Our team is preparing small vehicles for the Moon and needs an Earth prototype to prove driving in a sand yard and to show to visitors.
We want a four-wheeled lunar exploration rover, driven by radio from its own battery.

1. Four are needed a year, at a build cost of no more than 15,000 euros each. A small prototype machine shop will build them. It can neither print metal nor heat-treat.
2. With its wheels straight it must fit a case of 800 x 650 x 450 mm. Without payload it may weigh 25 kg at most.
3. It carries 5 kg on a flat, closed top. The top's front part must also bear a leaning hand, 200 N.
4. It drives at 0.2 m/s, climbs a hard 20° slope, and runs 1.5 hours on a charge at an average of 100 W.
5. With one wheel on a 100 mm rock, the other three must stay on the ground. It must survive rolling off that rock, and a 100 N sideways knock at the foot of a wheel. It needs 140 mm of free height under the body.
6. It must follow curves, drive straight sideways and turn on the spot.
7. Parked and switched off, it must stay put on a 15° slope.
8. A stop control must cut drive power within 2 seconds, even if the software hangs.
9. One end carries a guarded main switch, the stop control, an XT60 charging socket for our chargers, two USB-A sockets and a battery display.
10. It works outdoors in dry sand and dust, not in rain.
11. A damaged wheel unit must be exchangeable with hand tools, without opening the body.

## Design

## What the wheels have to carry

I size for the brief's limit: 25 kg plus 5 kg of payload, or 294 N. Each wheel then carries 74 N. A hard 20° slope pulls with 294 × sin 20° = 101 N. On a 100 mm wheel radius that is 2.5 N m a wheel if all four share it. The lower pair carries 64% of the weight, with the mass at pivot height; if it pulls likewise, each of its wheels needs 3.2 N m. To push with its own share of the weight, a wheel needs 74 × 0.1 = 7.4 N m for a short time.

Rolling off the rock is the hardest blow. I take 700 N on one wheel, an estimate still to be tested.

## Keeping four wheels down

A rigid chassis lifts a wheel on the first stone. Springs soft enough to follow a 100 mm rock would let the body sink and lean under payload. I choose two passive rockers, one a side, with a wheel at each end and a differential that keeps the body at their mean angle.

With a 500 mm wheelbase, a 100 mm rock turns one rocker asin(100/500) = 11.5° against the other, so each turns under 6° against the body. Buffers stop them at 8.5°, which allows 500 × sin 17° = 146 mm. A steered tyre would meet the body at about 10°, so there is little more to be had.

A gear differential on the pivot line would take the place of the battery, which I want low and central. Instead, each axle has an 81 mm lever inside the body. Two links tie the levers to a bar that turns on a post 103 mm behind the pivots. A hand pressing 200 N at the front edge, 231 mm from the pivots, puts 200 × 231 / (2 × 81) = 285 N in each link, and 570 N on the post. A flat bridge on the rear cross member takes this in its plane with 570 × 279 / 4 = 40 N m, or 19 MPa against a yield of 240 MPa; the post's tilt is still to be worked out.

## Steering four wheels past the body

Skid steering cannot drive sideways, so every wheel steers. The steering axis passes through the middle of the tread. The weight then puts no tilting moment on the steering output, and scrubbing takes only about 0.8 × 74 N × 14.5 mm = 0.9 N m.

Turning on the spot needs each leg 45° toward the body or 135° away from it. Toward the body, the hub's cable has only about 7 mm left at 30°. The travel therefore runs from 30° toward the body to 150° away, with steel stop sleeves 4.6° beyond each end. A Hall switch marks the middle, because the actuator's encoder knows its output only within a sixth of a turn.

## One actuator, eight times

The cost aim favours one bought unit for driving and steering: a 24 V actuator with a 6:1 planetary gear, encoder and driver, rated 3 N m with a 9 N m peak. That covers the 2.5 N m climb, the 7.4 N m push and the 0.9 N m scrub. On a slope the controller must share the torque evenly, as 3.2 N m is over the rating. At 0.2 m/s a wheel turns at 19 rpm, far below the 198 rpm available at rated torque.

The hub actuator sits inside the wheel. An 8 mm leg on the inboard side joins it to a short steering arm, which passes 2.5 mm above the tyre. I add no second steering bearing. It would cost parts and height, but without it a 100 N knock at the ground puts 100 × 0.21 = 21 N m on the actuator's own bearing. Its maker must confirm this load, or the second bearing goes in.

## Rockers and pivots

Each rocker is milled hollow from 6061, 47 x 30 mm in section, and closed by a 4 mm cover. Its ends rise at 45° over the wheels. The cables run inside.

A hollow stainless axle turns in two 6805 bearings, 30 mm apart, in a block behind the side panel. The wheels' mid-plane lies 69.5 mm outside the outer bearing. A 700 N landing loads that bearing with 700 × 99.5 / 30 = 2.3 kN, against a static rating of 2.6 to 2.9 kN, depending on the make; the lever's pull comes on top. With the rocker held, that is 700 × 250 / 81 = 2.16 kN, or 3.8 kN on the inner bearing: too much. At the axle's groove, 24.4 mm across with a 14 mm bore, the bending stress is 37 MPa, without the lever's twist. Before release the real pull must be worked out, and bearings, axle and post enlarged to suit.

## A box that takes threads

A folded sheet box is cheap, but its thin edges hold no threads and its walls are a poor seat for the pivots. I mill the panels from 6061 plate, which needs no tooling at four a year. Left solid, the two 20 mm side panels would weigh 8.6 kg, a third of the allowance. They are pocketed to a 1.5 mm skin between 2.5 mm ribs. One side panel serves both sides.

The lid and the end plates are laser-cut 2 mm sheet. A strip at the front is separate from the lid, and a T-section beam carries the seam. With 200 N at its middle the beam sees about 61 MPa and sags 0.8 mm.

## Wheels and tyres

The spokes fork from seven into 21, one for each grouser on the rim. The shop cannot print this in metal, so the wheel is investment cast in A356, then milled at the hub and drilled in the rim. The foundry must also bring it to T6. I estimate that the spokes yield near 900 N in T6 and near 430 N as cast, so untreated wheels would not survive the rock.

The tyre is pressed natural rubber, 200 x 58 mm, keyed by the grousers and glued. The wax die and the tyre mould are dedicated tools, each shared by sixteen pieces a year.

## Power, stopping and parking

The 21.6 V, 10 Ah battery holds 216 Wh, and the run needs 150 Wh. Eight drivers set to 4 A draw 32 A at most, below the 40 A fuse.

The stop button tells the controller to halt all drives and then drop the drive relays. The main switch and a low battery do the same. None of them turns a leg to park, because a swinging leg could catch a hand. A timer without software drops the relays about a second after the button if the controller does not.

Brakes on the wheels would add four units. As drawn, the rover is instead parked by radio before it is switched off: all wheels turn to point at its middle. With a friction of 0.8 that holds atan(0.8 × cos 45°) = 29° along or across. Over a corner only two wheels hold, which gives atan(0.4) = 22°.

That saving does not stand: on a slope the rover can roll away after a stop, or when the software hangs or the supply goes. Before release, and before it drives on slopes or near visitors, each hub drive must get a brake that closes when drive power goes. The model does not have these brakes yet. To hold the loaded rover on 15° they need 294 × sin 15° × 0.1 = 7.6 N m together, or 1.9 N m at each wheel, before any margin. Their make, their feed and their place are still to be worked out, since the actuator's back is closed and offers no motor shaft. Each may weigh less than 0.5 kg, as the pieces already add up to about 23 kg.

## Cables and an exchangeable corner

Two 6 mm looms and two 2 mm sensor leads pass each axle's 14 mm bore. In the rocker, a splitter for each corner stands on a hatch in the underside, with a turn of slack in the leads. The hub's lead loops over the steering axis in an 11 mm sleeve. To change a corner, one opens the hatch, unplugs the hub's lead and the home sensor, frees the sleeve's clamp and takes out three M4 screws. The unit then slides 45 mm along the rocker's nose, where fingers reach the steering plug.

## Order of assembly

Floor and cross members come first, then the side walls with their bearings, the end frames and the slope panels. The rockers are complete with wheels when their axles go through the bearings; levers and nuts follow. Then come the differential, the end plates, the deck with its boards, the battery, the front strip and the lid.

## Check against the brief

1. Cost: not costed; quotes are needed before release. One actuator type, shared panels and untooled plate work serve it.
2. Size: met, 700 x 575 x 364 mm. Mass: about 23 kg by adding up the pieces, without hub brakes; to be weighed with them.
3. Payload and leaning hand: met, 61 MPa in the lid beam against 240 MPa; 5 kg on a 100 mm strip of the lid alone would give 66 MPa.
4. Speed: met. Hard slope: to be tested; 2.5 against 3 N m if the torque is shared evenly. A long climb in loose sand can exceed the rating. Run time: met at 100 W, about 2 hours; the average draw is to be tested.
5. Rock under one wheel: met, 146 mm. Rolling off it: to be tested, after the lever's pull is settled. Climbing a square 100 mm step, as high as the axle, is not promised. Side knock: to be tested, because the steering bearing is alone. Free height: met, 158 mm under the screw heads.
6. Manoeuvres: met within the steering travel.
7. Parking: missed. If it is parked by radio first, the rover holds on firm ground with a friction of 0.8, 22° at worst; sand is to be tested. After a stop, a low battery, a switch-off without parking, hung software or a failed supply, it is not parked and can roll on against a brake resistor. This stays open until the hub brakes are fitted and shown to hold the loaded rover on 15°.
8. Stop within 2 seconds: to be tested.
9. End panel: met for chargers of 25.2 V and up to 5 A; yours are to be confirmed.
10. Dust: to be tested. The pivots have lip seals, but the actuators have only their bearing shields. Output seals and USB caps must be added.
11. Exchangeable wheel unit: met.

design.py (build123d, millimetres) builds the pieces and their assembly, and ends with product, the parts list, where each made piece names the folder of its shop programs. Its other words: bodies: what moves as one, the first standing still; joins: how the copies of a body hold; joints: a tree, each at 0 in the pose drawn; stops: copies that meet at the end of a range; loops: pins that close a linkage; rolls: how it runs on the floor; cables: drawn only; order: each copy with the way it comes from, and how far; show: about six seconds of the product at work; along: threaded on before the wire is fixed; carries: the load of its use; yearly: how many are made in a year; spec: the ratings, loads, sizes and flows of such a product; drives: what moves each axis; tools: tool points with their payload. Part 1 of 3:

FILE: design.py
"""Four-wheeled lunar rover: a ribbed box on two rockers with a differential bar, four steered and driven wheels."""
from collections import defaultdict
from math import asin, atan, cos, degrees, hypot, radians, sin, sqrt, tan

from build123d import *


# ---- Layout. The front looks along -y, the rover's left is +x. Heights count from the rocker pivots.
PIVOT_Z = 191
HALF_TRACK, HALF_BASE = 248, 250
TYRE_R, TYRE_W = 100, 58
AXLE_Z = TYRE_R - PIVOT_Z
ROCKER_SWING = 8.5  # dowels and square add 0.3 degrees of play, a buffer gives 0.9 at most; a steered tyre would meet the body at 10
STEER_MID = 60  # each leg steers 90 degrees either side of a middle that is turned away from the body
ROOT2 = sqrt(2)

# ---- Screws. Those in metal are set with medium thread locker.
CLEAR = {2.5: 2.9, 3: 3.4, 4: 4.5, 5: 5.5}
PITCH = {2: 0.4, 2.5: 0.45, 3: 0.5, 4: 0.7, 5: 0.8, 6: 1}
WASHER_M5, WASHER_M6 = (5.3, 15, 1.2), (6.4, 18, 1.6)  # ISO 7093
LEAD_IN = 0.5
SEAM = 0.1

# ---- Body
HALF_W, HALF_L = 200, 237
TOP, CHIN, BELLY = 169, 47, -31
SIDE_T, FRAME_T, SLOPE_T, FLOOR_T, SHEET_T = 20, 18, 10, 8, 2
SIDE_IN, FRAME_IN, FLOOR_TOP = HALF_W - SIDE_T, HALF_L - FRAME_T, BELLY + FLOOR_T
SIDE_END, LAP_X = 225, 191
SCREW_X, FRAME_SCREW_Y = 195.5, 231
SKIN, RIB, RIM, CORNER_R = 1.5, 2.5, 6, 2.7
FLOOR_CORNER_R = 3.2
CELL, ROW, FIRST_NODE = 58, 46.5, 16
NODE_Z = 24
SIDE_LINES = [NODE_Z + k * ROW for k in (3, 2, 1, 0, -1)]
NODE_Y = [FIRST_NODE + CELL / 2, FIRST_NODE + 3 * CELL / 2]
PIVOT_PAD = 34
LEDGE_R, CORNER_BREAK = 4.2, 0.7
SLOPE_L = (CHIN - BELLY) * ROOT2
SLOPE_TOP_Y = SIDE_END - SLOPE_T * ROOT2
SLOPE_FOOT_Y = SLOPE_TOP_Y - (CHIN - FLOOR_TOP)
SLOPE_LINES = [-11.5 - k * ROW for k in range(3)]
SLOPE_SCREWS = (-34, -88)
PORT_D, PORT_AT, PORT_LAND = 8, (0, -21), 7
FLOOR_LINES = [k * ROW for k in range(-4, 5)]
FLOOR_END, LAND = SLOPE_FOOT_Y - 0.3, 1
PANEL_FIELD, FLOOR_FIELD, SIDE_FIELD = 188, 126, 217
BAY_X, BAY_Z = (112, 189), (55, TOP - RIM)
FRAME_SCREW_Z = (57, 109, 160)
WINDOW_W, WINDOW_H, WINDOW_R = 204, 90, 7
FACE_MID = (TOP + CHIN) / 2
PLATE_W = 220
PLATE_SCREWS = [(x, z) for x in (-78, 0, 78) for z in (CHIN + 8, TOP - 8)]
LID_SEAM = -162
LID_SIDE_Y, LID_END_X = (-190, -58, 58, 190), (-166, -38, 38, 166)
IMU_Y, IMU_PITCH, IMU = -184, 30, (38, 38, 12)
BEAM_W, BEAM_T, BEAM_WEB, BEAM_SEAT, BEAM_SEAT_R = 22, 3, (4, 15), 8, 3.2
CROSS_T, CROSS_TOP, CROSS_Y, CROSS_RAIL = 12, 57, NODE_Y[1], 14
CROSS_WINDOWS, CROSS_WINDOW_W = (-128, -48, 48, 128), 72
CROSS_SCREW_X = [k * ROW for k in (-3, -1, 1, 3)]
DECK_SCREW_X = 3 * ROW

# ---- Switch plate
MAIN_SWITCH, STOP_BUTTON, CHARGE, GAUGE = (-57, 99), (-29, 94), (-19, 118), (35, 90.5)
USB = [(49, 125.5), (49, 114.5)]
SWITCH_HOLE = 12.4
USB_PITCH, USB_CUT = 30, (14, 6)  # USB type A panel socket
CHARGE_PITCH, CHARGE_CUT = 25, (16.5, 9)  # XT60E-F
GAUGE_PITCH, GAUGE_CUT = 57, (50, 19)
ANTENNA, ANTENNA_HOLE = (-60, 120), 10.4

# ---- Rocker
ROCKER_W, ROCKER_H = 30, 47
ROCKER_IN = HALF_TRACK - ROCKER_W / 2
ROCKER_LOW_Y, ROCKER_HIGH_Y = 131, 121
WEB_END, WEB_LOW, NOSE_LOW, NOSE_TOP, NOSE_END = 209, 37.5, 65, 85, 269
KNEE_R, RELIEF_R, RELIEF_IN = 10, 4.2, 3
TRUSS_Y, TRUSS_KNEE_Y, TRUSS_DEPTH, TRUSS_R = (23, 65, 106, 143), 176, 2.5, 1.7
ROCKER_COVER_T, COVER_INSET, COVER_END = 4, 2, 204
CHANNEL_INSET, CHANNEL_END, CHANNEL_DEPTH, CHANNEL_R = 5, 201, 25, 3.2
BOSS_R, BOSS_INSET, BOSS_Y, BOSS_SLOPE_Y = 4.5, 6.5, (28, 108), 171
SLOT_W, SLOT_Y, SLOT_FLOOR = 16, (197, 263), 69
NOSE_SCREWS = (-26, -10, 6)
NOSE_HOLE_Y, NOSE_HOLE_THREAD = (229, 252), 6
LEAD_HOLE, SLEEVE_AT, SLEEVE_RISE = 15, (192, 72), 20  # the holes for both leads pass a plug
LEAD_D, SLEEVE_D, HOME_LEAD_D = 4, 11, 2
BUSH_BORE, BUSH_L, BUSH_SLIT, BUSH_EYE = 8.5, 12, 3.5, 4.3  # the sleeve's clamp in the rocker
BUSH_SCREW, BUSH_SCREW_L = (SLEEVE_AT[0] + BUSH_L / 2 * cos(radians(SLEEVE_RISE)), SLEEVE_AT[1] + BUSH_L / 2 * sin(radians(SLEEVE_RISE))), 10
HOME_LEAD_HOLE, HOME_LEAD_Z = 6, 30  # in the rocker's lower slope
HATCH, HATCH_WINDOW, HATCH_R = (92, 20), (60, 16), 4.2
HATCH_Y, HATCH_X, HATCH_THREAD = sum(BOSS_Y) / 2, 16, 5
HATCH_SCREWS = [(y - HATCH_Y, 4.5) for y in BOSS_Y]
SPLITTER, SPLITTER_PITCH, SPLITTER_SOCKETS = (28, 15, 24), 20, {"body": (-1, 16), "steering": (1, 12), "hub": (1, 20)}  # end and height
SLACK_AT, SLACK_R = (124, 3), 13

# ---- Rocker pivot: 6805 bearings, a 28 x 35 x 4 seal and a GUK M20 x 1 nut
TUBE_D, FLANGE_D, FLANGE_T = 36, 42, 5
AXLE_BORE, AXLE_PILOT, AXLE_PILOT_L, AXLE_PCD = 14, 21, 3.5, 28
AXLE_DOWEL, AXLE_DOWEL_PCD, AXLE_DOWEL_HOLE, AXLE_DOWEL_DEPTH = (4, 10), 30, 4.02, 7  # two, square to the lever's flats
PIVOT_BEARING, BAR_BEARING, SEAL = (25, 37, 7), (12, 24, 6), (28, 35, 4)
BLOCK_L, BLOCK_HALF, BLOCK_Z, BLOCK_LIP, BLOCK_LIP_D = 38, 32, (-22, 41), 3, 33
BLOCK_PILOT, BLOCK_PILOT_L, BLOCK_CBORE, BLOCK_SCOOP = 42, 2, 6, 14
BLOCK_SCREWS = [(y, z) for y in (-26, 26) for z in (-14, 9)]
SEAL_SEAT, AXLE_HOLE = 6.6, 30
BLOCK_IN = SIDE_IN - BLOCK_L
INNER_BEARING_X, SHOULDER_X = BLOCK_IN + BLOCK_LIP, SIDE_IN + BLOCK_PILOT_L
SPACER_D, SPACER_L = 28.5, SHOULDER_X - INNER_BEARING_X - 2 * PIVOT_BEARING[2]
COLLAR_PLAY, COLLAR_W = 0.4, 2  # a collar centres each spacer in its bore until the shaft comes
LEVER_T, LEVER_BOSS, LEVER_HUB_R, LEVER_W = 10, 5, 18, 16
LEVER_X = INNER_BEARING_X - LEVER_BOSS - LEVER_T
SQUARE, SQUARE_R, THREAD_D, THREAD_L, RELIEF_D, RELIEF_W = 21, 6, 20, 12.5, 18.4, 2
SQUARE_X = (LEVER_X + 0.5, INNER_BEARING_X + 0.5)
AXLE_END_X = SQUARE_X[0] - THREAD_L
BUFFER_D, BUFFER_R, BUFFER_SPACER = 14, 40, (6.2, 12, 16)
BUFFER_ANGLE = radians(ROCKER_SWING) + asin((LEVER_W + BUFFER_D) / 2 / BUFFER_R)
BUFFERS = [(s * BUFFER_R * sin(BUFFER_ANGLE), BUFFER_R * cos(BUFFER_ANGLE)) for s in (-1, 1)]

# ---- Differential: a bar on two 6901 bearings, on a bridge over the rear cross member
BALL_W, ROD_END_L, ROD_L = 8, 27, 65  # M5 rod end
BRIDGE_T, BRIDGE_MID, BRIDGE_TIP, BRIDGE_SCREWS = 8, 20, 8, [(s * x, 0) for s in (-1, 1) for x in (DECK_SCREW_X, 172)]
POST_COLLAR, POST_COLLAR_D, POST_PILOT_L, POST_BORE, POST_THREAD = 2, 15.5, 7.5, 5.3, 14.5
BAR_T, BAR_MID, BAR_TIP, BAR_HUB_D, BAR_LIP_D, BAR_SPACER = 10, 19, 6.5, 34, 21, (12.05, 15, 4)
BAR_HUB_H, BAR_SEAT, BAR_SEAT_L = 2 * BAR_BEARING[2] + BAR_SPACER[2], BAR_BEARING[1] - 0.02, BAR_BEARING[2] + 0.03
BAR_Z = CROSS_TOP + BRIDGE_T + POST_COLLAR
LINK_X, LEVER_L = LEVER_X - BALL_W / 2, BAR_Z + BAR_T + BALL_W / 2
BAR_SWING = round(degrees(asin(LEVER_L * sin(radians(ROCKER_SWING)) / LINK_X)), 1)

# ---- Corner. AK60-6 actuator: 57 pilot and six M3 on 68 at the back, six M3 on 68 at the front, 26 pilot, six M3 and two 3 mm pin holes on 20 at the output
DRIVE_D, DRIVE_L, DRIVE_BACK_D, DRIVE_BACK_L, DRIVE_PCD = 79, 29, 57, 10.5, 68
OUTPUT_D, OUTPUT_PROUD, OUTPUT_PCD = 26, 2, 20
FRONT_STAGGER, FRONT_THREAD, FRONT_SEAM_D = 30, 6, 49
DOWEL_D, DOWEL_L, DOWEL_HOLE, DOWEL_AT = 3, 6, 3.02, (0, OUTPUT_PCD / 2)
PLUG_W, PLUG_H, PLUG_IN = 13, 6, 5
CAP_H, CAP_GROOVE, GROOVE_LEAD, HUB_COVER_H = 18.5, 1, 0.3, 20
CLIP_ANGLE, CLIP_Z, CLIP_T, CLIP_BORE = 30, 15, 2.4, 9.5
LEG_CLIP_LEAN, LEG_CLIP_EYE, LEG_CLIP_T = 36, (13, 7), 2
CUP_DEPTH, CUP_NOTCH, CUP_NOTCH_R, CUP_CBORE, CAP_GAP = 11, 22, 4.5, 4.5, 9
CORNER_SLIDE = 45  # room for fingers at the steering plug
CAP_Z = NOSE_LOW + CAP_GROOVE - CAP_H
STEER_Z = CAP_Z - DRIVE_L
ARM_T, ARM_RECESS, ARM_CBORE, ARM_TAPER, ARM_NOSE = 8, 1, 3.2, 18, (22, 13)
MAGNET, MAGNET_R, MAGNET_PLAY = (6, 6), 17.5, 0.1  # in the arm's nose
ARM_Z = STEER_Z + ARM_RECESS - ARM_T
LEG_X, LEG_T, LEG_W, LEG_FOOT_W, LEG_FOOT, LEG_WAIST = 207, 8, 48, 26, -20, 85
LEG_TOP, LEG_REBATE, LEG_PILOT, LEG_PILOT_L = ARM_Z + ARM_T - AXLE_Z, 3, 10, 1.5
LEG_WINDOW, LEG_EDGE = ((4.5, 23), (12.5, 81)), 1.5
LAP_H, HEEL_T = 22, 5  # the arm's heel laps the leg's head
LEG_TOP_SCREWS, LEG_HEEL_SCREWS = [(y, ARM_T / 2) for y in (-15, 0, 15)], [(y, 17) for y in (-15, 15)]  # down from the top
LEG_FOOT_SCREWS = [(y, z) for y in (-7.5, 7.5) for z in (-12, 12)]
ARM_REACH = HALF_TRACK - (LEG_X + LEG_T - LEG_REBATE)
HUB_DRIVE_X = LEG_X + LEG_T + HUB_COVER_H + DRIVE_L
STOP_SLEEVE = (3.2, 8, 5)  # in the two holes of the steering actuator's front that flank the middle of its travel; the arm's sides meet them
STEER_STOP = round(180 - FRONT_STAGGER - degrees(asin((LEG_W + STOP_SLEEVE[1]) / DRIVE_PCD)), 1)
HOME_R, HOME_HOLES = DRIVE_PCD / 2 * cos(radians(FRONT_STAGGER)), [(s * DRIVE_PCD / 2 * sin(radians(FRONT_STAGGER)), 0) for s in (-1, 1)]
HOME_SIZE, HOME_MIDDLE, HOME_SENSOR, HOME_SOCKET = (42, 9), (0, 1.1), (0, -1.2), (8, 1.9)  # a board under both stop sleeves

# ---- Wheel
RIM_R, RIM_T, RIM_W = 81.5, 2, 56
SPOKES, GROUSERS, TREAD_LINES = 7, 21, 63
GROUSER_R, GROUSER_ROOT, GROUSER_TIP, GROUSER_TAPER = 94, 3.6, 1.4, 6
RIM_HOLE, RIM_HOLE_PITCH, RIM_HOLE_ROWS, RIM_HOLE_ANGLE = 4.5, 10, 5, 3.4
HUB_D, HUB_FACE, HUB_CBORE, SPOKE_Z, FORK_R = 30, 26, 3, 22, 59
SPOKE_D, BRANCH_D = (7.8, 6.4), (4.8, 4)
BRANCH_ROOT, BRANCH_Z = FORK_R - 1.5, (SPOKE_Z + 1.5, RIM_HOLE_PITCH / 2)
HUB_SEAT = HUB_DRIVE_X - HALF_TRACK
TREAD_T, TREAD_EDGE, TREAD_LINE, TYRE_RECESS, TYRE_WINDOW, TYRE_WINDOW_R = 2.5, 1, 0.8, 1, (17, 7), 90.5
TYRE_STRETCH, SLOT_MOUTH = 0.4, 2

# ---- Inside: battery, deck and boards
POST_L = CROSS_TOP - FLOOR_TOP
BATTERY, TRAY_T, TRAY_LIP, TRAY_R, CLAMP_T = (130, 80, 72), 1.5, 20, 1.5, 3
TRAY_W, TRAY_L, CLAMP_L = 106, BATTERY[0] + 6, 110
BATTERY_POSTS = [(x, y) for x in (-ROW, ROW) for y in (-NODE_Y[0], NODE_Y[0])]
DECK_T, DECK_HALF, DECK_Y, DECK_NOTCH = 3, 150, (-197, -37), (125, -55)
DECK_SCREWS = [(x, -y) for x in (-DECK_SCREW_X, DECK_SCREW_X) for y in NODE_Y]
STANDOFF_D, STANDOFF_L, BOARD_T = 4.2, 10, 1.6
BOARD_Z = CROSS_TOP + STANDOFF_L
POWER_AT, POWER_SIZE, POWER_MIDDLE, POWER_HOLES = (0, -122), (140, 126), (0, -8), [(x, y) for x in (-65, 0, 65) for y in (-66, 50)]
CONTROL_AT, CONTROL_SIZE, CONTROL_MIDDLE, CONTROL_HOLES = (-104, -148), (68, 64), (-6, 0), [(x, y) for x in (-35.5, 23.5) for y in (-27.5, 27.5)]
COMPUTER_AT, COMPUTER_HOLES = (104, -147), (49, 58)  # Raspberry Pi 4
CONVERTER_AT, CONVERTER_PITCH, RECEIVER_AT = (-104, -72), 50, (-104, -101)
POWER_SOCKETS = {"battery": (-58, -14), "charge": (-57, -36), "main": (-34, -64), "stop": (-22, -64), "gauge": (-11, -64), "converter": (12, -64), "control": (37.25, -64),
                 "right front": (-48, 46), "right rear": (-18, 46), "left rear": (18, 46), "left front": (48, 46)}
CONTROL_SOCKETS = {"power": (1.25, 26), "receiver": (-19, 16), "supply": (19, 16), "computer": (0, -26), "imu": (-17, -17), "debug": (17, -17),
                   "right rear": (-35.5, 15), "right front": (-35.5, 5), "left front": (-35.5, -5), "left rear": (-35.5, -15)}

UP, DOWN = (Align.CENTER, Align.CENTER, Align.MIN), (Align.CENTER, Align.CENTER, Align.MAX)


# ================================================================ Features that many pieces share
def facing(point, way):
    """A place whose z axis points along way."""
    return Plane(origin=point, z_dir=way).location


def grid(sizes, at=(0, 0)):
    return [(at[0] + i * sizes[0] / 2, at[1] + j * sizes[1] / 2) for i in (-1, 1) for j in (-1, 1)]


def ring(d, count=6, start=0):
    return [(d / 2 * cos(a), d / 2 * sin(a)) for k in range(count) for a in [radians(start + 360 * k / count)]]


def pair(at, pitch):
    return [(at[0] - pitch / 2, at[1]), (at[0] + pitch / 2, at[1])]


def on(z, points):
    return [(x, y, z) for x, y in points]


def both_ends(half):
    """A closed outline from its +x half."""
    return half + [(-x, y) for x, y in half[::-1]]


def sink(d, depth):
    Cylinder(d / 2, depth, align=DOWN, mode=Mode.SUBTRACT)


def seat(d, depth, lead=LEAD_IN):
    """A bore with a lead-in chamfer."""
    sink(d, depth)
    Cone(d / 2, d / 2 + lead, lead, align=DOWN, mode=Mode.SUBTRACT)


def spigot(d, length, lead=LEAD_IN):
    Cylinder(d / 2, length - lead, align=UP)
    with Locations((0, 0, length - lead)):
        Cone(d / 2, d / 2 - lead, lead, align=UP)


def drill_depth(d, thread):
    return thread + 2.5 * PITCH[d]


def tapped(d, thread):
    """A tapped hole, drilled 2.5 pitches deeper than its thread."""
    sink(d, thread)
    sink(d - PITCH[d], drill_depth(d, thread))


def edge_taps(holes):
    for point, way, thread in holes:
        with Locations(facing(point, way)):
            tapped(4, thread)


def shrink(corners, by, limits=()):
    """The convex outline that lies by inside corners and inside each limit (a, b, c): a x + b y <= c."""
    sides = list(zip(corners, corners[1:] + corners[:1]))
    hand = 1 if sum(p[0] * q[1] - q[0] * p[1] for p, q in sides) > 0 else -1
    lines = [(hand * (q[1] - p[1]), hand * (p[0] - q[0]), hand * (p[0] * q[1] - q[0] * p[1])) for p, q in sides]
    for a, b, c in [*lines, *limits]:
        out = [(a * x + b * y - c) / hypot(a, b) + by for x, y in corners]
        kept = []
        for p, q, u, v in zip(corners, corners[1:] + corners[:1], out, out[1:] + out[:1]):
            if u <= 0:
                kept.append(p)
            if u * v < 0:
                kept.append((p[0] + (q[0] - p[0]) * u / (u - v), p[1] + (q[1] - p[1]) * u / (u - v)))
        corners = kept
    return [p for p, q in zip(corners, corners[1:] + corners[:1]) if hypot(p[0] - q[0], p[1] - q[1]) > 0.01][::hand]


def pockets(cells, radius):
    """Round-cornered pockets between ribs, mirrored about the middle. A cell is its ribs' centre lines and its limits."""
    cores = [shrink(corners, RIB / 2 + radius, [(a, b, c + hypot(a, b) * RIB / 2) for a, b, c in limits]) for corners, limits in cells]
    cores += [[(-x, y) for x, y in core[::-1]] for core in cores if core and min(core)[0] > 0]
    faces = [Face(Wire.make_polygon(core)) for core in cores if len(core) > 2]
    with BuildSketch() as field:
        add([Face(face.outer_wire().offset_2d(radius)) for face in faces if face.area > 4])
    return field.sketch


def isogrid(lines, reach):
    """Rows of triangles between lines, from a rib in the middle out to reach."""
    rows = []
    for k in range(len(lines) - 1):
        near, far = (lines[k], lines[k + 1]) if k % 2 == 0 else (lines[k + 1], lines[k])
        nodes = [(FIRST_NODE + n * CELL / 2, far if n % 2 else near) for n in range(int(2 * reach / CELL) + 3)]
        rows.append([[(0, near), nodes[0], nodes[1], (0, far)]] + [nodes[n:n + 3] for n in range(len(nodes) - 2)])
    return rows


def rounded(corners, radius):
    with BuildSketch() as outline:
        Polygon(*corners, align=None)
        fillet(outline.vertices(), radius)
    return outline.sketch


def near(sketch, points):
    return [v for v in sketch.vertices() if any(hypot(abs(v.X) - x, v.Y - y) < 0.01 for x, y in points)]


def turned(profile):
    """A half section (radius, z) to revolve about z."""
    with BuildSketch(Plane.XZ) as section:
        Polygon(*profile, align=None)
    return section.sketch


# ================================================================ Body
def side_outline():
    """The ledge lies on the slope panel's top; a relief takes the cutter's radius out of its corner."""
    relief, half = LEDGE_R - SEAM / 2, radians(45 / 2)
    with BuildSketch() as outline:
        Polygon(*both_ends([(SLOPE_FOOT_Y, FLOOR_TOP), (SLOPE_TOP_Y, CHIN), (SIDE_END, CHIN), (SIDE_END, TOP)]), align=None)
        with Locations(*[(s * (SLOPE_TOP_Y + relief * sin(half)), CHIN - relief * cos(half)) for s in (-1, 1)]):
            Circle(LEDGE_R, mode=Mode.SUBTRACT)
    return outline.sketch


def beam_seats():  # at both ends, so that one panel serves both sides
    with BuildSketch() as seats:
        with Locations(*pair((0, TOP - BEAM_T), 2 * LID_SEAM)):
            RectangleRounded(BEAM_W + 2 * BEAM_SEAT_R, 4 * BEAM_SEAT_R, BEAM_SEAT_R, align=(Align.CENTER, Align.MIN))
    return seats.sketch


def side_pockets():
    limits = [(1, 0, SIDE_FIELD), (0, 1, TOP - RIM), (0, -1, -FLOOR_TOP - RIM), (1, -1, SLOPE_TOP_Y - CHIN - RIM * ROOT2)]
    *upper, lowest = isogrid(SIDE_LINES, SIDE_END)
    return pockets([(c, limits) for row in upper for c in row] + [(c, limits + [(-1, 0, -PIVOT_PAD)]) for c in lowest[1:]], CORNER_R)


def side_edge_holes():
    z = SCREW_X - SIDE_IN
    holes = [((y, TOP, z), (0, 1, 0), 8.5) for y in LID_SIDE_Y]
    for s in (-1, 1):
        holes += [((s * SIDE_END, h, z), (s, 0, 0), 9.5) for h in FRAME_SCREW_Z]
        holes += [((s * y, FLOOR_TOP, z), (0, -1, 0), 7.5) for y in NODE_Y]
        holes += [((s * (SLOPE_TOP_Y + (v + SLOPE_T) / ROOT2), CHIN + (v + SLOPE_T) / ROOT2, z), (s / ROOT2, -1 / ROOT2, 0), 7.5) for v in SLOPE_SCREWS]
    return holes


def make_side_panel():
    with BuildPart() as panel:
        extrude(side_outline(), SIDE_T)
        with Locations(*[(s * (FRAME_IN - SEAM + 10), FACE_MID, 0) for s in (-1, 1)]):
            Box(20, 2 * (TOP - CHIN), LAP_X - SIDE_IN, align=UP, mode=Mode.SUBTRACT)
        extrude(beam_seats(), BEAM_SEAT, mode=Mode.SUBTRACT)
        with Locations(facing((0, 0, 0), (0, 0, -1))):
            seat(BLOCK_PILOT, BLOCK_PILOT_L + SEAM)
            sink(SEAL[1], SEAL_SEAT)
            sink(AXLE_HOLE, SIDE_T)
        with Locations(*[facing(p, (0, 0, -1)) for p in on(0, BLOCK_SCREWS)]):
            tapped(4, 10)
        with Locations(*on(SIDE_T, [(-CROSS_Y, NODE_Z), (CROSS_Y, NODE_Z)])):
            sink(CLEAR[4], SIDE_T)
        edge_taps(side_edge_holes())
        extrude(Plane.XY.offset(SKIN) * side_pockets(), SIDE_T, dir=(0, 0, 1), mode=Mode.SUBTRACT)
    return panel.part


def frame_pockets():
    x0, x1, z0, z1 = BAY_X[0] - RIB / 2, BAY_X[1] + RIB / 2, BAY_Z[0] - RIB / 2, BAY_Z[1] + RIB / 2
    mid = ((x0 + x1) / 2, (z0 + z1) / 2)
    rim = [(x0, z0), (x1, z0), (x1, mid[1]), (x1, z1), (x0, z1), (x0, mid[1])]
    return pockets([([mid, rim[k - 1], rim[k]], []) for k in range(6)], CORNER_R)


def frame_window():
    with BuildSketch() as window:
        with Locations((0, FACE_MID)):
            RectangleRounded(WINDOW_W, WINDOW_H, WINDOW_R)
    return window.sketch


def frame_screws():
    return [(s * SCREW_X, z) for s in (-1, 1) for z in FRAME_SCREW_Z]


def frame_edge_holes():
    return [((x, TOP, FRAME_SCREW_Y - FRAME_IN), (0, 1, 0), 7.5) for x in LID_END_X]


def make_end_frame():
    with BuildPart() as frame:
        with Locations((0, FACE_MID, 0)):
            Box(2 * HALF_W, TOP - CHIN, FRAME_T, align=UP)
        chamfer(frame.edges().filter_by(Axis.Y).group_by(Axis.Z)[-1], CORNER_BREAK)  # where the wheels' sleeves pass
        extrude(frame_window(), FRAME_T, mode=Mode.SUBTRACT)
        with Locations(*[(s * (LAP_X - SEAM + 10), FACE_MID, 0) for s in (-1, 1)]):
            Box(20, 2 * (TOP - CHIN), SIDE_END - FRAME_IN, align=UP, mode=Mode.SUBTRACT)
        with Locations(*on(FRAME_T, frame_screws())):
            sink(CLEAR[4], FRAME_T)
        with Locations(*on(FRAME_T, PLATE_SCREWS)):
            tapped(4, 8)
        edge_taps(frame_edge_holes())
        extrude(Plane.XY.offset(SKIN) * frame_pockets(), FRAME_T, dir=(0, 0, 1), mode=Mode.SUBTRACT)
    return frame.part


def slope_pockets():
    middle, *cells = [c for row in isogrid(SLOPE_LINES, HALF_W) for c in row]
    return pockets([(middle, [(0, 1, PORT_AT[1] - PORT_LAND)])] + [(c, [(1, 0, PANEL_FIELD)]) for c in cells], CORNER_R)


def slope_screws():
    return [(s * SCREW_X, v) for s in (-1, 1) for v in SLOPE_SCREWS]


def slope_section():
    """Both long edges are bevelled level, and keep a land."""
    top, foot = -2 * SEAM, -SLOPE_L
    return [(top - LAND, 0), (foot, 0), (foot - SLOPE_T + LAND, LAND - SLOPE_T), (foot - SLOPE_T + LAND, -SLOPE_T), (top - SLOPE_T, -SLOPE_T), (top - LAND, -LAND)]


def make_slope_panel():
    with BuildPart() as panel:
        with BuildSketch(Plane.YZ):
            Polygon(*slope_section(), align=None)
        extrude(amount=HALF_W, both=True)
        extrude(slope_pockets(), SLOPE_T - SKIN, dir=(0, 0, -1), mode=Mode.SUBTRACT)
        with Locations(*on(0, slope_screws())):
            sink(CLEAR[4], SLOPE_T)
        with Locations(PORT_AT):
            sink(PORT_D, SLOPE_T)
    return panel.part


def floor_pockets():
    return pockets([(c, [(1, 0, FLOOR_FIELD)]) for row in isogrid(FLOOR_LINES, FLOOR_END) for c in row], FLOOR_CORNER_R)


def floor_edge_screws():
    return [(s * y, x) for s in (-1, 1) for y in NODE_Y for x in (-SCREW_X, SCREW_X)]


def floor_cross_screws():
    return [(y, x) for y in (-CROSS_Y, CROSS_Y) for x in CROSS_SCREW_X]


def floor_posts():
    return [(y, x) for x, y in BATTERY_POSTS + DECK_SCREWS if abs(y) < CROSS_Y]


def make_floor():
    with BuildPart() as floor:
        with BuildSketch(Plane.XZ):
            Polygon(*both_ends([(FLOOR_END - LAND, 0), (FLOOR_END - LAND, LAND), (FLOOR_END - FLOOR_T, FLOOR_T)]), align=None)
        extrude(amount=HALF_W, both=True)
        with Locations(*on(FLOOR_T, floor_edge_screws() + floor_cross_screws())):
            sink(CLEAR[4], FLOOR_T)
        with Locations(*on(FLOOR_T, floor_posts())):
            sink(4, FLOOR_T)
        extrude(Plane.XY.offset(SKIN) * floor_pockets(), FLOOR_T, dir=(0, 0, 1), mode=Mode.SUBTRACT)
    return floor.part


def cross_windows():
    with BuildSketch() as windows:
        with Locations(*[(x, (FLOOR_TOP + CROSS_TOP) / 2) for x in CROSS_WINDOWS]):
            RectangleRounded(CROSS_WINDOW_W, POST_L - 2 * CROSS_RAIL, WINDOW_R)
    return windows.sketch


def cross_edge_holes():
    return ([((x, FLOOR_TOP, 0), (0, -1, 0), 9.5) for x in CROSS_SCREW_X] + [((s * SIDE_IN, NODE_Z, 0), (s, 0, 0), 11.5) for s in (-1, 1)]
            + [((x, CROSS_TOP, 0), (0, 1, 0), 9.5) for x, _ in BRIDGE_SCREWS])


def make_cross_member():
    with BuildPart() as member:
        with Locations((0, (FLOOR_TOP + CROSS_TOP) / 2, 0)):
            Box(2 * SIDE_IN, POST_L, CROSS_T)
        extrude(cross_windows(), CROSS_T, both=True, mode=Mode.SUBTRACT)
        edge_taps(cross_edge_holes())
        with Locations(facing((0, CROSS_TOP, 0), (0, 1, 0))):
            tapped(5, POST_THREAD)
    return member.part


def lid_screws():
    return [(x, y) for x in (-SCREW_X, SCREW_X) for y in LID_SIDE_Y] + [(x, y) for x in LID_END_X for y in (-FRAME_SCREW_Y, FRAME_SCREW_Y)]


def imu_screws():
    return grid((IMU_PITCH, IMU_PITCH), (0, IMU_Y))


def lid_sheet(y0, y1):
    with BuildSketch() as sheet:
        with Locations((0, (y0 + y1) / 2)):
            RectangleRounded(2 * HALF_W, y1 - y0, 1)
        with Locations(*[p for p in lid_screws() if y0 < p[1] < y1]):
            Circle(CLEAR[4] / 2, mode=Mode.SUBTRACT)
    return sheet.sketch


def make_lid():
    with BuildPart() as lid:
        extrude(lid_sheet(LID_SEAM + 0.25, HALF_L), SHEET_T)
    return lid.part


def make_lid_strip():
    with BuildPart() as strip:
        extrude(lid_sheet(-HALF_L, LID_SEAM - 0.25), SHEET_T)
        with Locations(*on(SHEET_T, imu_screws())):
            sink(CLEAR[3], SHEET_T)
    return strip.part


def beam_flange():
    """It laps the lid's seam, and has a tongue for the inertial sensor."""
    end, tongue = SIDE_IN + BEAM_SEAT - 1, IMU[0] / 2 + 1
    with BuildSketch() as flange:
        Polygon(*both_ends([(tongue, IMU_Y - tongue), (tongue, LID_SEAM - BEAM_W / 2), (end, LID_SEAM - BEAM_W / 2), (end, LID_SEAM + BEAM_W / 2)]), align=None)
        fillet([v for v in flange.vertices() if abs(v.X) < end], 6)
    return flange.sketch


def beam_web():
    with BuildSketch() as web:
        with Locations((0, LID_SEAM)):
            Rectangle(2 * (SIDE_IN - 1), BEAM_WEB[0], align=(Align.CENTER, Align.MIN))
    return web.sketch


def make_lid_beam():
    with BuildPart() as beam:
        extrude(beam_flange(), BEAM_T, dir=(0, 0, -1))
        extrude(beam_web(), BEAM_T + BEAM_WEB[1], dir=(0, 0, -1))
        with Locations(*imu_screws()):
            sink(CLEAR[3], BEAM_T)
    return beam.part


def plate_blank():
    with BuildSketch() as blank:
        with Locations((0, FACE_MID)):
            RectangleRounded(PLATE_W, TOP - CHIN, 1)
        with Locations(*PLATE_SCREWS):
            Circle(CLEAR[4] / 2, mode=Mode.SUBTRACT)
    return blank.sketch


def make_switch_plate():
    with BuildPart() as plate:
        extrude(plate_blank(), SHEET_T)
        with BuildSketch():
            with Locations(MAIN_SWITCH, STOP_BUTTON):
                Circle(SWITCH_HOLE / 2)
            for places, cut in (([CHARGE], CHARGE_CUT), ([GAUGE], GAUGE_CUT), (USB, USB_CUT)):
                with Locations(*places):
                    RectangleRounded(*cut, 0.5)
            with Locations(*pair(CHARGE, CHARGE_PITCH)):
                Circle(CLEAR[2.5] / 2)
            with Locations(*[p for at in USB for p in pair(at, USB_PITCH)]):
                Circle(CLEAR[3] / 2)
            with Locations(*pair(GAUGE, GAUGE_PITCH)):
                Circle(2 / 2)
        extrude(amount=SHEET_T, mode=Mode.SUBTRACT)
    return plate.part


def make_rear_plate():
    with BuildPart() as plate:
        extrude(plate_blank(), SHEET_T)
        with Locations((*ANTENNA, SHEET_T)):
            sink(ANTENNA_HOLE, SHEET_T)
    return plate.part


# ================================================================ Rocker and pivot
def low_slope(inset):
    """y - z along the rocker's lower 45 degree edge."""
    return ROCKER_LOW_Y + ROCKER_H / 2 - inset * ROOT2


def high_slope(inset):
    return ROCKER_HIGH_Y - ROCKER_H / 2 + inset * ROOT2


def rocker_band(inset, end):
    """Half of the rocker's web, inset from its edges."""
    h, low, top = ROCKER_H / 2 - inset, WEB_LOW + inset, NOSE_TOP - inset
    return [(low_slope(inset) - h, -h), (low_slope(inset) + low, low), (end, low), (end, top), (high_slope(inset) + top, top), (high_slope(inset) + h, h)]


def rocker_outline():
    keel, elbow, heel, _, knee, lap = rocker_band(0, WEB_END)
    with BuildSketch() as outline:
        Polygon(*both_ends([keel, elbow, heel, (WEB_END, NOSE_LOW), (NOSE_END, NOSE_LOW), (NOSE_END, NOSE_TOP), knee, lap]), align=None)
        fillet(near(outline, [elbow, knee, lap]), KNEE_R)
        with Locations(*[(s * (WEB_END + RELIEF_IN), NOSE_LOW - RELIEF_IN) for s in (-1, 1)]):
            Circle(RELIEF_R + SEAM, mode=Mode.SUBTRACT)
    return outline.sketch


def rocker_truss():
    keel, elbow, heel, crown, knee, lap = rocker_band(RIB / 2, WEB_END - RIB / 2)
    low, high, (a, b, c, d) = keel[1], lap[1], TRUSS_Y
    foot, brace = (d, d - low_slope(RIB / 2)), (TRUSS_KNEE_Y, TRUSS_KNEE_Y - high_slope(RIB / 2))
    shelf, head = (high_slope(RIB / 2) + heel[1], heel[1]), (d + foot[1] - high, high)
    cells = [[(-a, low), (a, low), (0, high)], [(0, high), (a, low), (a, high)]]
    for y0, y1 in ((a, b), (b, c)):
        cells += [[(y0, high), (y0, low), (y1, low)], [(y0, high), (y1, low), (y1, high)]]
    cells += [[(c, high), (c, low), keel, foot, head], [foot, elbow, (d, heel[1])], [shelf, heel, brace], [brace, heel, crown, knee]]
    return pockets([(cell, []) for cell in cells] + [([head, foot, (d, heel[1]), (head[0], heel[1])], [(-1, 1, -high_slope(RIB))])], TRUSS_R)


def rocker_bosses():
    half = [(y, s * (ROCKER_H / 2 - BOSS_INSET)) for y in BOSS_Y for s in (-1, 1)] + [(BOSS_SLOPE_Y, BOSS_SLOPE_Y - slope(BOSS_INSET)) for slope in (low_slope, high_slope)]
    return both_ends(half)


def rocker_rebate(play=0):
    return rounded(both_ends(rocker_band(COVER_INSET + play, COVER_END - play)), 2 * CHANNEL_R)


def rocker_channel():
    with BuildSketch() as channel:
        keel, elbow, heel, _, _, lap = rocker_band(CHANNEL_INSET, CHANNEL_END)
        wall, roof = sum(SLEEVE_AT), high_slope(CHANNEL_INSET)
        Polygon(*both_ends([keel, elbow, heel, (CHANNEL_END, wall - CHANNEL_END), ((wall + roof) / 2, (wall - roof) / 2), lap]), align=None)
        with Locations(*rocker_bosses()):
            Circle(BOSS_R, mode=Mode.SUBTRACT)
        corners = [v for v in channel.vertices() if not any(abs(v.Y - z) < 0.01 and abs(abs(v.X - y) - BOSS_R) < 0.01 for y, z in rocker_bosses())]
        fillet(corners, CHANNEL_R)
    return channel.sketch


def nose_slots():
    """Seen from above: along the rocker, and across it from its middle."""
    with BuildSketch() as slots:
        with Locations(*[(s * sum(SLOT_Y) / 2, 0) for s in (-1, 1)]):
            SlotOverall(SLOT_Y[1] - SLOT_Y[0], SLOT_W)
    return slots.sketch


def nose_screws():
    return [(s * (HALF_BASE + y), 0) for s in (-1, 1) for y in NOSE_SCREWS]


def nose_holes():
    """Spare M3 holes in the walls of each slot."""
    return [(s * y, NOSE_TOP, (ROCKER_W + k * (ROCKER_W + SLOT_W) / 2) / 2) for s in (-1, 1) for y in NOSE_HOLE_Y for k in (-1, 1)]


def hatch_plane(s):
    """On the floor of a hatch's recess in the rocker's underside, facing down."""
    return Plane((s * HATCH_Y, SHEET_T - ROCKER_H / 2, HATCH_X), x_dir=(1, 0, 0), z_dir=(0, -1, 0))


def hatch_outline(size, play=0):
    with BuildSketch() as outline:
        RectangleRounded(size[0] - 2 * play, size[1] - 2 * play, HATCH_R - play)
    return outline.sketch


LEAD_Z = CAP_Z + DRIVE_BACK_L / 2
NOSE_PLANE = Plane((0, SLOT_FLOOR, ROCKER_W / 2), x_dir=(1, 0, 0), z_dir=(0, 1, 0))
SLEEVE_HOLE = (-5, 20)  # from the channel to the slot


def sleeve_mouth(s):
    """On the channel's slanted end wall, facing out to the nose's slot; its x axis points outboard."""
    return Plane((s * SLEEVE_AT[0], SLEEVE_AT[1], ROCKER_W / 2), x_dir=(0, 0, 1), z_dir=(s * cos(radians(SLEEVE_RISE)), sin(radians(SLEEVE_RISE)), 0))


def clamp_screws():
    return both_ends([BUSH_SCREW])


def home_mouth(s):
    """On the rocker's lower slope, facing out."""
    return Plane((s * (low_slope(0) + HOME_LEAD_Z), HOME_LEAD_Z, ROCKER_W / 2), z_dir=(s, -1, 0))


def make_rocker():
    with BuildPart() as rocker:
        extrude(rocker_outline(), ROCKER_W)
        extrude(Plane.XY.offset(ROCKER_W) * rocker_truss(), TRUSS_DEPTH, dir=(0, 0, -1), mode=Mode.SUBTRACT)
        extrude(rocker_rebate(), ROCKER_COVER_T, mode=Mode.SUBTRACT)
        extrude(rocker_channel(), CHANNEL_DEPTH, mode=Mode.SUBTRACT)
        with Locations(*[facing(p, (0, 0, -1)) for p in on(ROCKER_COVER_T, rocker_bosses())]):
            tapped(4, 9.5)
        extrude(NOSE_PLANE * nose_slots(), NOSE_TOP - SLOT_FLOOR, dir=(0, 1, 0), mode=Mode.SUBTRACT)
        with Locations(*[NOSE_PLANE * Pos(*p) for p in nose_screws()]):
            sink(CLEAR[4], SLOT_FLOOR - NOSE_LOW)
        with Locations(*[facing(p, (0, 1, 0)) for p in nose_holes()]):
            tapped(3, NOSE_HOLE_THREAD)
        for under in (hatch_plane(-1), hatch_plane(1)):
            extrude(under * hatch_outline(HATCH), SHEET_T, mode=Mode.SUBTRACT)
            extrude(under * hatch_outline(HATCH_WINDOW), SHEET_T - CHANNEL_INSET, mode=Mode.SUBTRACT)
            with Locations(*[under * Pos(*p) for p in HATCH_SCREWS]):
                tapped(3, HATCH_THREAD)
        with Locations(*[facing((s * WEB_END, LEAD_Z, ROCKER_W / 2), (s, 0, 0)) for s in (-1, 1)]):
            sink(LEAD_HOLE, WEB_END - CHANNEL_END + 1)
        with Locations(*[sleeve_mouth(s).offset(SLEEVE_HOLE[1]) for s in (-1, 1)]):
            sink(LEAD_HOLE, SLEEVE_HOLE[1] - SLEEVE_HOLE[0])
        with Locations(*[facing(p, (0, 0, -1)) for p in on(0, clamp_screws())]):
            sink(4, BUSH_SCREW_L)
        with Locations(home_mouth(-1), home_mouth(1)):
            sink(HOME_LEAD_HOLE, CHANNEL_INSET + 1)
    return rocker.part


def make_sleeve_clamp():
    """A slit bush that its hole closes on the sleeve. The tip of a cover screw locks it by a hole in its wall, and ends short of the bore."""
    with BuildPart() as clamp:
        Cylinder((LEAD_HOLE - SEAM) / 2, BUSH_L, align=UP)
        Cylinder(BUSH_BORE / 2, BUSH_L, align=UP, mode=Mode.SUBTRACT)
        chamfer(clamp.edges().filter_by(GeomType.CIRCLE), 2 * LEAD_IN)
        with Locations((LEAD_HOLE / 2, 0, 0)):
            Box(LEAD_HOLE, BUSH_SLIT, BUSH_L, align=UP, mode=Mode.SUBTRACT)
        with Locations(facing((-LEAD_HOLE / 2, 0, BUSH_L / 2), (-1, 0, 0))):
            sink(BUSH_EYE, LEAD_HOLE / 2)
    return clamp.part


def make_rocker_hatch():  # carries a corner's splitter, and comes out with it on the leads' slack
    with BuildPart() as hatch:
        extrude(hatch_outline(HATCH, 2 * SEAM), SHEET_T)
        with Locations(*on(SHEET_T, HATCH_SCREWS + pair((0, 0), SPLITTER_PITCH))):
            sink(CLEAR[3], SHEET_T)
    return hatch.part


def axle_dowels():
    return ring(AXLE_DOWEL_PCD, 2, 90)


def make_rocker_cover():
    with BuildPart() as cover:
        extrude(rocker_rebate(SEAM), ROCKER_COVER_T)
        with Locations(facing((0, 0, 0), (0, 0, -1))):
            seat(AXLE_PILOT, ROCKER_COVER_T)
        with Locations(*on(ROCKER_COVER_T, rocker_bosses() + clamp_screws() + ring(AXLE_PCD))):
            sink(CLEAR[4], ROCKER_COVER_T)
        with Locations(*on(ROCKER_COVER_T, axle_dowels())):
            sink(AXLE_DOWEL_HOLE, ROCKER_COVER_T)
    return cover.part


def axle_steps():
    """Diameter and start of each step, from the inner end to the rocker, whose face is z = 0."""
    steps = [(THREAD_D, AXLE_END_X), (PIVOT_BEARING[0], SQUARE_X[0]), (SEAL[0], SHOULDER_X), (TUBE_D, HALF_W + 1), (FLANGE_D, ROCKER_IN - FLANGE_T)]
    return [(d, x - ROCKER_IN) for d, x in steps]


def axle_grooves():
    """Reliefs at the thread's end and at the bearing's shoulder: diameter, and where each ends."""
    return [(RELIEF_D, SQUARE_X[0] - ROCKER_IN), (PIVOT_BEARING[0] - 0.6, SHOULDER_X - ROCKER_IN)]


def drive_square(play=0):
    with BuildSketch() as square:
        RectangleRounded(SQUARE + play, SQUARE + play, SQUARE_R + play / 2)
    return square.sketch


def make_pivot_axle():
    steps, c = axle_steps(), LEAD_IN
    with BuildPart() as axle:
        outside = [p for (d, z), (_, end) in zip(steps, steps[1:] + [(0, 0)]) for p in ((d / 2 - c, z), (d / 2, z + c), (d / 2, end))]
        pilot = (AXLE_PILOT - 0.03) / 2
        mouth = [(pilot, 0), (pilot, AXLE_PILOT_L - c), (pilot - c, AXLE_PILOT_L), (AXLE_BORE / 2 + 1, AXLE_PILOT_L), (AXLE_BORE / 2, AXLE_PILOT_L - 1)]
        revolve(turned(outside + mouth + [(AXLE_BORE / 2, steps[0][1] + 1), (AXLE_BORE / 2 + 1, steps[0][1])]), Axis.Z)
        for d, end in axle_grooves():
            revolve(turned([(d / 2, end - RELIEF_W), (TUBE_D, end - RELIEF_W), (TUBE_D, end), (d / 2, end)]), Axis.Z, mode=Mode.SUBTRACT)
        with BuildSketch(Plane.XY.offset(SQUARE_X[0] - ROCKER_IN)):
            Circle(TUBE_D / 2)
            add(drive_square(-0.04), mode=Mode.SUBTRACT)
        extrude(amount=SQUARE_X[1] - SQUARE_X[0], mode=Mode.SUBTRACT)
        with Locations(*on(0, ring(AXLE_PCD))):
            tapped(4, 9.5)
        with Locations(*on(0, axle_dowels())):
            sink(AXLE_DOWEL[0], AXLE_DOWEL_DEPTH)
    return axle.part


def block_outline():
    with BuildSketch() as outline:
        add(rounded(both_ends([(BLOCK_HALF, BLOCK_Z[0]), (BLOCK_HALF, BLOCK_Z[1])]), 4))
        with Locations((0, BLOCK_Z[1])):
            Circle(BLOCK_SCOOP, mode=Mode.SUBTRACT)
    return outline.sketch


def make_bearing_block():
    with BuildPart() as block:
        extrude(block_outline(), BLOCK_L)
        with Locations((0, 0, BLOCK_L)):
            spigot(BLOCK_PILOT - 0.03, BLOCK_PILOT_L)
        with Locations((0, 0, BLOCK_L + BLOCK_PILOT_L)):
            seat(PIVOT_BEARING[1], BLOCK_L + BLOCK_PILOT_L - BLOCK_LIP)
            sink(BLOCK_LIP_D, BLOCK_L + BLOCK_PILOT_L)
        with Locations(*[facing(p, (0, 0, -1)) for p in on(0, BLOCK_SCREWS)]):
            sink(CLEAR[4], BLOCK_L)
            sink(8, BLOCK_CBORE)
        with Locations(*[facing(p, (0, 0, -1)) for p in on(0, BUFFERS)]):
            tapped(6, 14)
    return block.part


PIVOT_SPACER, SPACER_EDGE = (PIVOT_BEARING[0] + 0.1, SPACER_D, SPACER_L), 0.3


def collared_spacer(size, housing):
    bore, outside, length = size
    with BuildPart() as spacer:
        Cylinder(outside / 2, length, align=UP)
        Cylinder(bore / 2, length, align=UP, mode=Mode.SUBTRACT)
        chamfer(spacer.edges().filter_by(GeomType.CIRCLE), SPACER_EDGE)
        with BuildSketch(Plane.XY.offset(length / 2)):
            Circle((housing - COLLAR_PLAY) / 2)
            Circle(outside / 2, mode=Mode.SUBTRACT)
        extrude(amount=COLLAR_W / 2, both=True)
    return spacer.part


def make_bearing_spacer():
    return collared_spacer(PIVOT_SPACER, PIVOT_BEARING[1])


def make_bar_spacer():
    return collared_spacer(BAR_SPACER, BAR_LIP_D)


def lever_outline():
    with BuildSketch() as outline:
        Circle(LEVER_HUB_R)
        with Locations((0, LEVER_L / 2)):
            SlotCenterToCenter(LEVER_L, LEVER_W, rotation=90)
        fillet([v for v in outline.vertices() if 1 < v.Y < LEVER_HUB_R], 6)
    return outline.sketch


def make_pivot_lever():
    with BuildPart() as lever:
        extrude(lever_outline(), LEVER_T)
        Cylinder(SPACER_D / 2, LEVER_T + LEVER_BOSS, align=UP)
        extrude(drive_square(), LEVER_T + LEVER_BOSS, mode=Mode.SUBTRACT)
        chamfer(lever.faces().sort_by(Axis.Z)[-1].inner_wires()[0].edges(), 0.3)
        with Locations((0, LEVER_L, LEVER_T)):
            sink(5, LEVER_T)
    return lever.part


def tapered(end, tip, middle):
    return rounded([(end, -tip), (end, tip), (0, middle), (-end, tip), (-end, -tip), (0, -middle)], 5)


def bridge_outline():
    return tapered(SIDE_IN - 1, BRIDGE_TIP, BRIDGE_MID)


def make_differential_bridge():
    with BuildPart() as bridge:
        extrude(bridge_outline(), BRIDGE_T)
        with Locations((0, 0, BRIDGE_T)):
            seat(BAR_BEARING[0], BRIDGE_T, 0.3)
        with Locations(*on(BRIDGE_T, BRIDGE_SCREWS)):
            sink(CLEAR[4], BRIDGE_T)
    return bridge.part


def bar_outline():
    return tapered(LINK_X + BAR_TIP + 1, BAR_TIP, BAR_MID)


def make_differential_bar():
    with BuildPart() as bar:
        extrude(bar_outline(), BAR_T)
        Cylinder(BAR_HUB_D / 2, BAR_HUB_H, align=UP)
        with Locations(facing((0, 0, 0), (0, 0, -1)), Pos(0, 0, BAR_HUB_H)):
            seat(BAR_SEAT, BAR_SEAT_L)
            sink(BAR_LIP_D, BAR_HUB_H)
        with Locations(*on(BAR_T, pair((0, 0), 2 * LINK_X))):
            sink(5, BAR_T)
    return bar.part


POST_D, POST_TOP = BAR_BEARING[0] - 0.02, POST_COLLAR + BAR_HUB_H + 0.05

def make_differential_post():
    r, c = POST_D / 2, 0.3
    with BuildPart() as post:
        revolve(turned([(POST_BORE / 2, -POST_PILOT_L), (r - c, -POST_PILOT_L), (r, c - POST_PILOT_L), (r, 0), (POST_COLLAR_D / 2, 0), (POST_COLLAR_D / 2, POST_COLLAR),
                        (r, POST_COLLAR), (r, POST_TOP - c), (r - c, POST_TOP), (POST_BORE / 2, POST_TOP)]), Axis.Z)
    return post.part


# ================================================================ Corner
CUP_BORE = DRIVE_BACK_D + 0.05


def drive_cup(height):
    """The cup that takes an actuator's back, with a notch for its plug."""
    with BuildPart() as cup:
        Cylinder(DRIVE_D / 2, height, align=UP)
        chamfer(cup.edges().filter_by(GeomType.CIRCLE), LEAD_IN)
        with Locations(facing((0, 0, 0), (0, 0, -1))):
            seat(CUP_BORE, CUP_DEPTH)
        with Locations((0, -DRIVE_D / 2, 0)):
            Box(CUP_NOTCH, DRIVE_D / 2, CUP_DEPTH, align=UP, mode=Mode.SUBTRACT)
        with Locations(*on(height, ring(DRIVE_PCD))):
            sink(CLEAR[3], height)
            sink(6, CUP_CBORE)
    return cup.part


def cap_gap():
    """Under the rocker's nose the plug's notch is open to the top, so that no edge passes the lead"""
    with BuildSketch() as gap:
        with Locations((0, -DRIVE_D / 2)):
            RectangleRounded(CUP_NOTCH, 2 * CAP_GAP, CUP_NOTCH_R)
    return gap.sketch


def make_steering_cap():
    with BuildPart() as cap:
        add(drive_cup(CAP_H))
        extrude(cap_gap(), CAP_H, mode=Mode.SUBTRACT)
        with BuildSketch(Plane.XZ):
            wall = (ROCKER_W + SEAM) / 2
            Polygon(*both_ends([(wall, CAP_H - CAP_GROOVE), (wall, CAP_H - GROOVE_LEAD), (wall + GROOVE_LEAD, CAP_H)]), align=None)
        extrude(amount=DRIVE_D, both=True, mode=Mode.SUBTRACT)
        with Locations(*[(0, y, CAP_H) for y in NOSE_SCREWS]):
            sink(4, CAP_H - CUP_DEPTH)
    return cap.part


def clip_place(s):
    """On the hub cover's rim, facing outward; its x axis points to the actuator."""
    out = Vector(s * cos(radians(CLIP_ANGLE)), -sin(radians(CLIP_ANGLE)), 0)
    return Plane(out * DRIVE_D / 2 + Vector(0, 0, CLIP_Z), x_dir=(0, 0, -1), z_dir=out)


def make_hub_cover():
    with BuildPart() as cover:
        add(drive_cup(HUB_COVER_H))
        with Locations((0, 0, HUB_COVER_H)):
            seat(LEG_PILOT, LEG_PILOT_L + 0.2, 0.3)
        with Locations(*on(HUB_COVER_H, LEG_FOOT_SCREWS)):
            sink(4, HUB_COVER_H - CUP_DEPTH)
        with Locations(clip_place(-1), clip_place(1)):
            tapped(3, 7)
    return cover.part


def arm_outline():
    with BuildSketch() as outline:
        Polygon((-ARM_REACH, -LEG_W / 2), (-ARM_TAPER, -LEG_W / 2), (ARM_NOSE[0], -ARM_NOSE[1]), ARM_NOSE, (-ARM_TAPER, LEG_W / 2), (-ARM_REACH, LEG_W / 2), align=None)
        fillet([v for v in outline.vertices() if v.X > 1 - ARM_REACH], 12)
    return outline.sketch


def arm_heel():
    with BuildSketch() as heel:
        with Locations((HEEL_T / 2 - ARM_REACH, 0)):
            Rectangle(HEEL_T, LEG_W)
    return heel.sketch


def arm_edge_holes():
    return [((-ARM_REACH, y, ARM_T - down), (-1, 0, 0), thread) for row, thread in ((LEG_TOP_SCREWS, 8.5), (LEG_HEEL_SCREWS, HEEL_T + 1.5)) for y, down in row]


OUTPUT_SEAT = OUTPUT_D + 0.05


def make_steering_arm():
    with BuildPart() as arm:
        extrude(arm_outline(), ARM_T)
        extrude(arm_heel(), LAP_H - ARM_T, dir=(0, 0, -1))
        with Locations((0, 0, ARM_T)):
            seat(OUTPUT_SEAT, ARM_RECESS, 0.3)
        with Locations((*DOWEL_AT, ARM_T)):
            sink(DOWEL_HOLE, ARM_T)
        with Locations((MAGNET_R, 0, ARM_T)):
            sink(MAGNET[0] + MAGNET_PLAY, MAGNET[1])
        with Locations(*[facing(p, (0, 0, -1)) for p in on(0, ring(OUTPUT_PCD))]):
            sink(CLEAR[3], ARM_T)
            sink(6, ARM_CBORE)
        edge_taps(arm_edge_holes())
    return arm.part


def leg_outline(over=0):
    return rounded(both_ends([(LEG_FOOT_W / 2, LEG_FOOT), (LEG_W / 2, LEG_WAIST), (LEG_W / 2, LEG_TOP + over)]), 2)


def leg_window():
    return rounded(both_ends(list(LEG_WINDOW)), CHANNEL_R)


def on_leg(row):
    return [(y, LEG_TOP - down) for y, down in row]


def make_leg():
    with BuildPart() as leg:
        extrude(leg_outline(LEG_T), LEG_T)
        extrude(leg_window(), LEG_T, mode=Mode.SUBTRACT)
        chamfer(leg.faces().sort_by(Axis.Z)[0].edges(), LEG_EDGE)  # for the sleeve, and to pass the body's corner; it runs out at the top
        extrude(leg_outline(), LEG_T, mode=Mode.INTERSECT)
        with Locations((0, 0, LEG_T)):
            spigot(LEG_PILOT - 0.04, LEG_PILOT_L, 0.3)
        with Locations((0, LEG_TOP, LEG_T)):
            Box(2 * LEG_W, 2 * LAP_H, LEG_REBATE, align=DOWN, mode=Mode.SUBTRACT)
        with Locations(*on(LEG_T, on_leg(LEG_TOP_SCREWS + LEG_HEEL_SCREWS) + LEG_FOOT_SCREWS)):
            sink(CLEAR[4], LEG_T)
    return leg.part


def strut(start, end, d0, d1):
    with Locations(facing(start, Vector(end) - Vector(start))):
        Cone(d0 / 2, d1 / 2, (Vector(end) - Vector(start)).length, align=UP)


def grouser_section():
    """Stands on the rim, along +x."""
    with BuildSketch() as section:
        Polygon((RIM_R + 1, -GROUSER_ROOT / 2), (GROUSER_R, -GROUSER_TIP / 2), (GROUSER_R, GROUSER_TIP / 2), (RIM_R + 1, GROUSER_ROOT / 2), align=None)
    return section.sketch


def grouser_bar():
    """Its outboard end is tapered."""
    with BuildPart() as grouser:
        extrude(grouser_section(), RIM_W / 2, both=True)
        with BuildSketch(Plane.XZ):
            Polygon((RIM_R + RIM_T + 3, RIM_W / 2), (GROUSER_R + 1, RIM_W / 2 - GROUSER_TAPER), (GROUSER_R + 1, RIM_W / 2), align=None)
        extrude(amount=GROUSER_ROOT, both=True, mode=Mode.SUBTRACT)
    return grouser.part


def wheel_casting():
    fork, step, reach, grouser = Vector(FORK_R, 0, SPOKE_Z), radians(360 / GROUSERS), RIM_R + RIM_T, grouser_bar()
    with BuildPart() as spoke:
        strut((HUB_D / 4, 0, SPOKE_Z), fork, *SPOKE_D)
        strut(fork, fork + Vector(2.5, 0, 0), SPOKE_D[1], 2.4)
        for end in [(reach * cos(step), s * reach * sin(step), BRANCH_Z[0]) for s in (-1, 1)] + [(reach, 0, BRANCH_Z[1])]:
            strut(Vector(BRANCH_ROOT, 0, SPOKE_Z) + (Vector(end) - fork).normalized() * 0.5, end, *BRANCH_D)
        Cylinder(RIM_R + RIM_T / 2, 2 * RIM_W, rotation=(0, 0, 180), mode=Mode.INTERSECT)
    with BuildPart() as casting:
        Cylinder(reach, RIM_W)
        Cylinder(RIM_R, RIM_W, mode=Mode.SUBTRACT)
        with PolarLocations(0, GROUSERS):
            add(grouser)
        with Locations((0, 0, HUB_SEAT - 1)):
            Cylinder(HUB_D / 2, HUB_FACE - HUB_SEAT + 1, align=UP)
        with PolarLocations(0, SPOKES):
            add(spoke.part)
    return casting.part


def rim_holes():
    """Each hole's mouth and its way out."""
    ways = [(cos(a), sin(a), 0) for k in range(GROUSERS) for s in (-1, 1) for a in [radians(360 * (k + 0.5) / GROUSERS + s * RIM_HOLE_ANGLE)]]
    return [(((RIM_R + RIM_T) * x, (RIM_R + RIM_T) * y, (n - (RIM_HOLE_ROWS - 1) / 2) * RIM_HOLE_PITCH), (x, y, z)) for x, y, z in ways for n in range(RIM_HOLE_ROWS)]


def make_wheel():
    casting = wheel_casting()
    with BuildPart() as wheel:
        add(casting)
        with Locations(*[facing(Vector(point) + Vector(out), out) for point, out in rim_holes()]):
            sink(RIM_HOLE, RIM_T + 2)
        with Locations(facing((0, 0, HUB_SEAT - 1), (0, 0, -1))):
            seat(OUTPUT_SEAT, 1, 0.3)
        with Locations(*on(HUB_FACE, ring(OUTPUT_PCD))):
            sink(CLEAR[3], HUB_FACE - HUB_SEAT)
            sink(6, HUB_CBORE)
    return wheel.part


def make_tyre():
    """It is stretched over the rim from outboard, until the ends of its slots lie on the grousers' tapers."""
    bore, band, edge, grouser = RIM_R + RIM_T - TYRE_STRETCH, TYRE_R - TREAD_T, TYRE_W / 2, grouser_bar()
    with BuildPart() as tyre:
        half = [(bore, edge - TYRE_RECESS - LEAD_IN), (bore + LEAD_IN, edge - TYRE_RECESS), (band, edge - TYRE_RECESS), (band, edge), (TYRE_R - TREAD_EDGE, edge), (TYRE_R, edge - TREAD_EDGE)]
        revolve(turned(half + [(r, -z) for r, z in half[::-1]]), Axis.Z)
        with PolarLocations(0, GROUSERS):
            add(grouser, mode=Mode.SUBTRACT)
        with BuildSketch(Plane.XY.offset(RIM_W / 2 - SLOT_MOUTH)):
            with PolarLocations(0, GROUSERS):
                add(grouser_section())
        extrude(amount=edge, mode=Mode.SUBTRACT)
        with BuildSketch():
            with PolarLocations(TYRE_WINDOW_R, GROUSERS, 180 / GROUSERS):
                SlotOverall(*TYRE_WINDOW, rotation=90)
            with PolarLocations(TYRE_R, TREAD_LINES, 180 / TREAD_LINES):
                Rectangle(2 * TREAD_LINE, TREAD_LINE)
        extrude(amount=edge, both=True, mode=Mode.SUBTRACT)
    return tyre.part
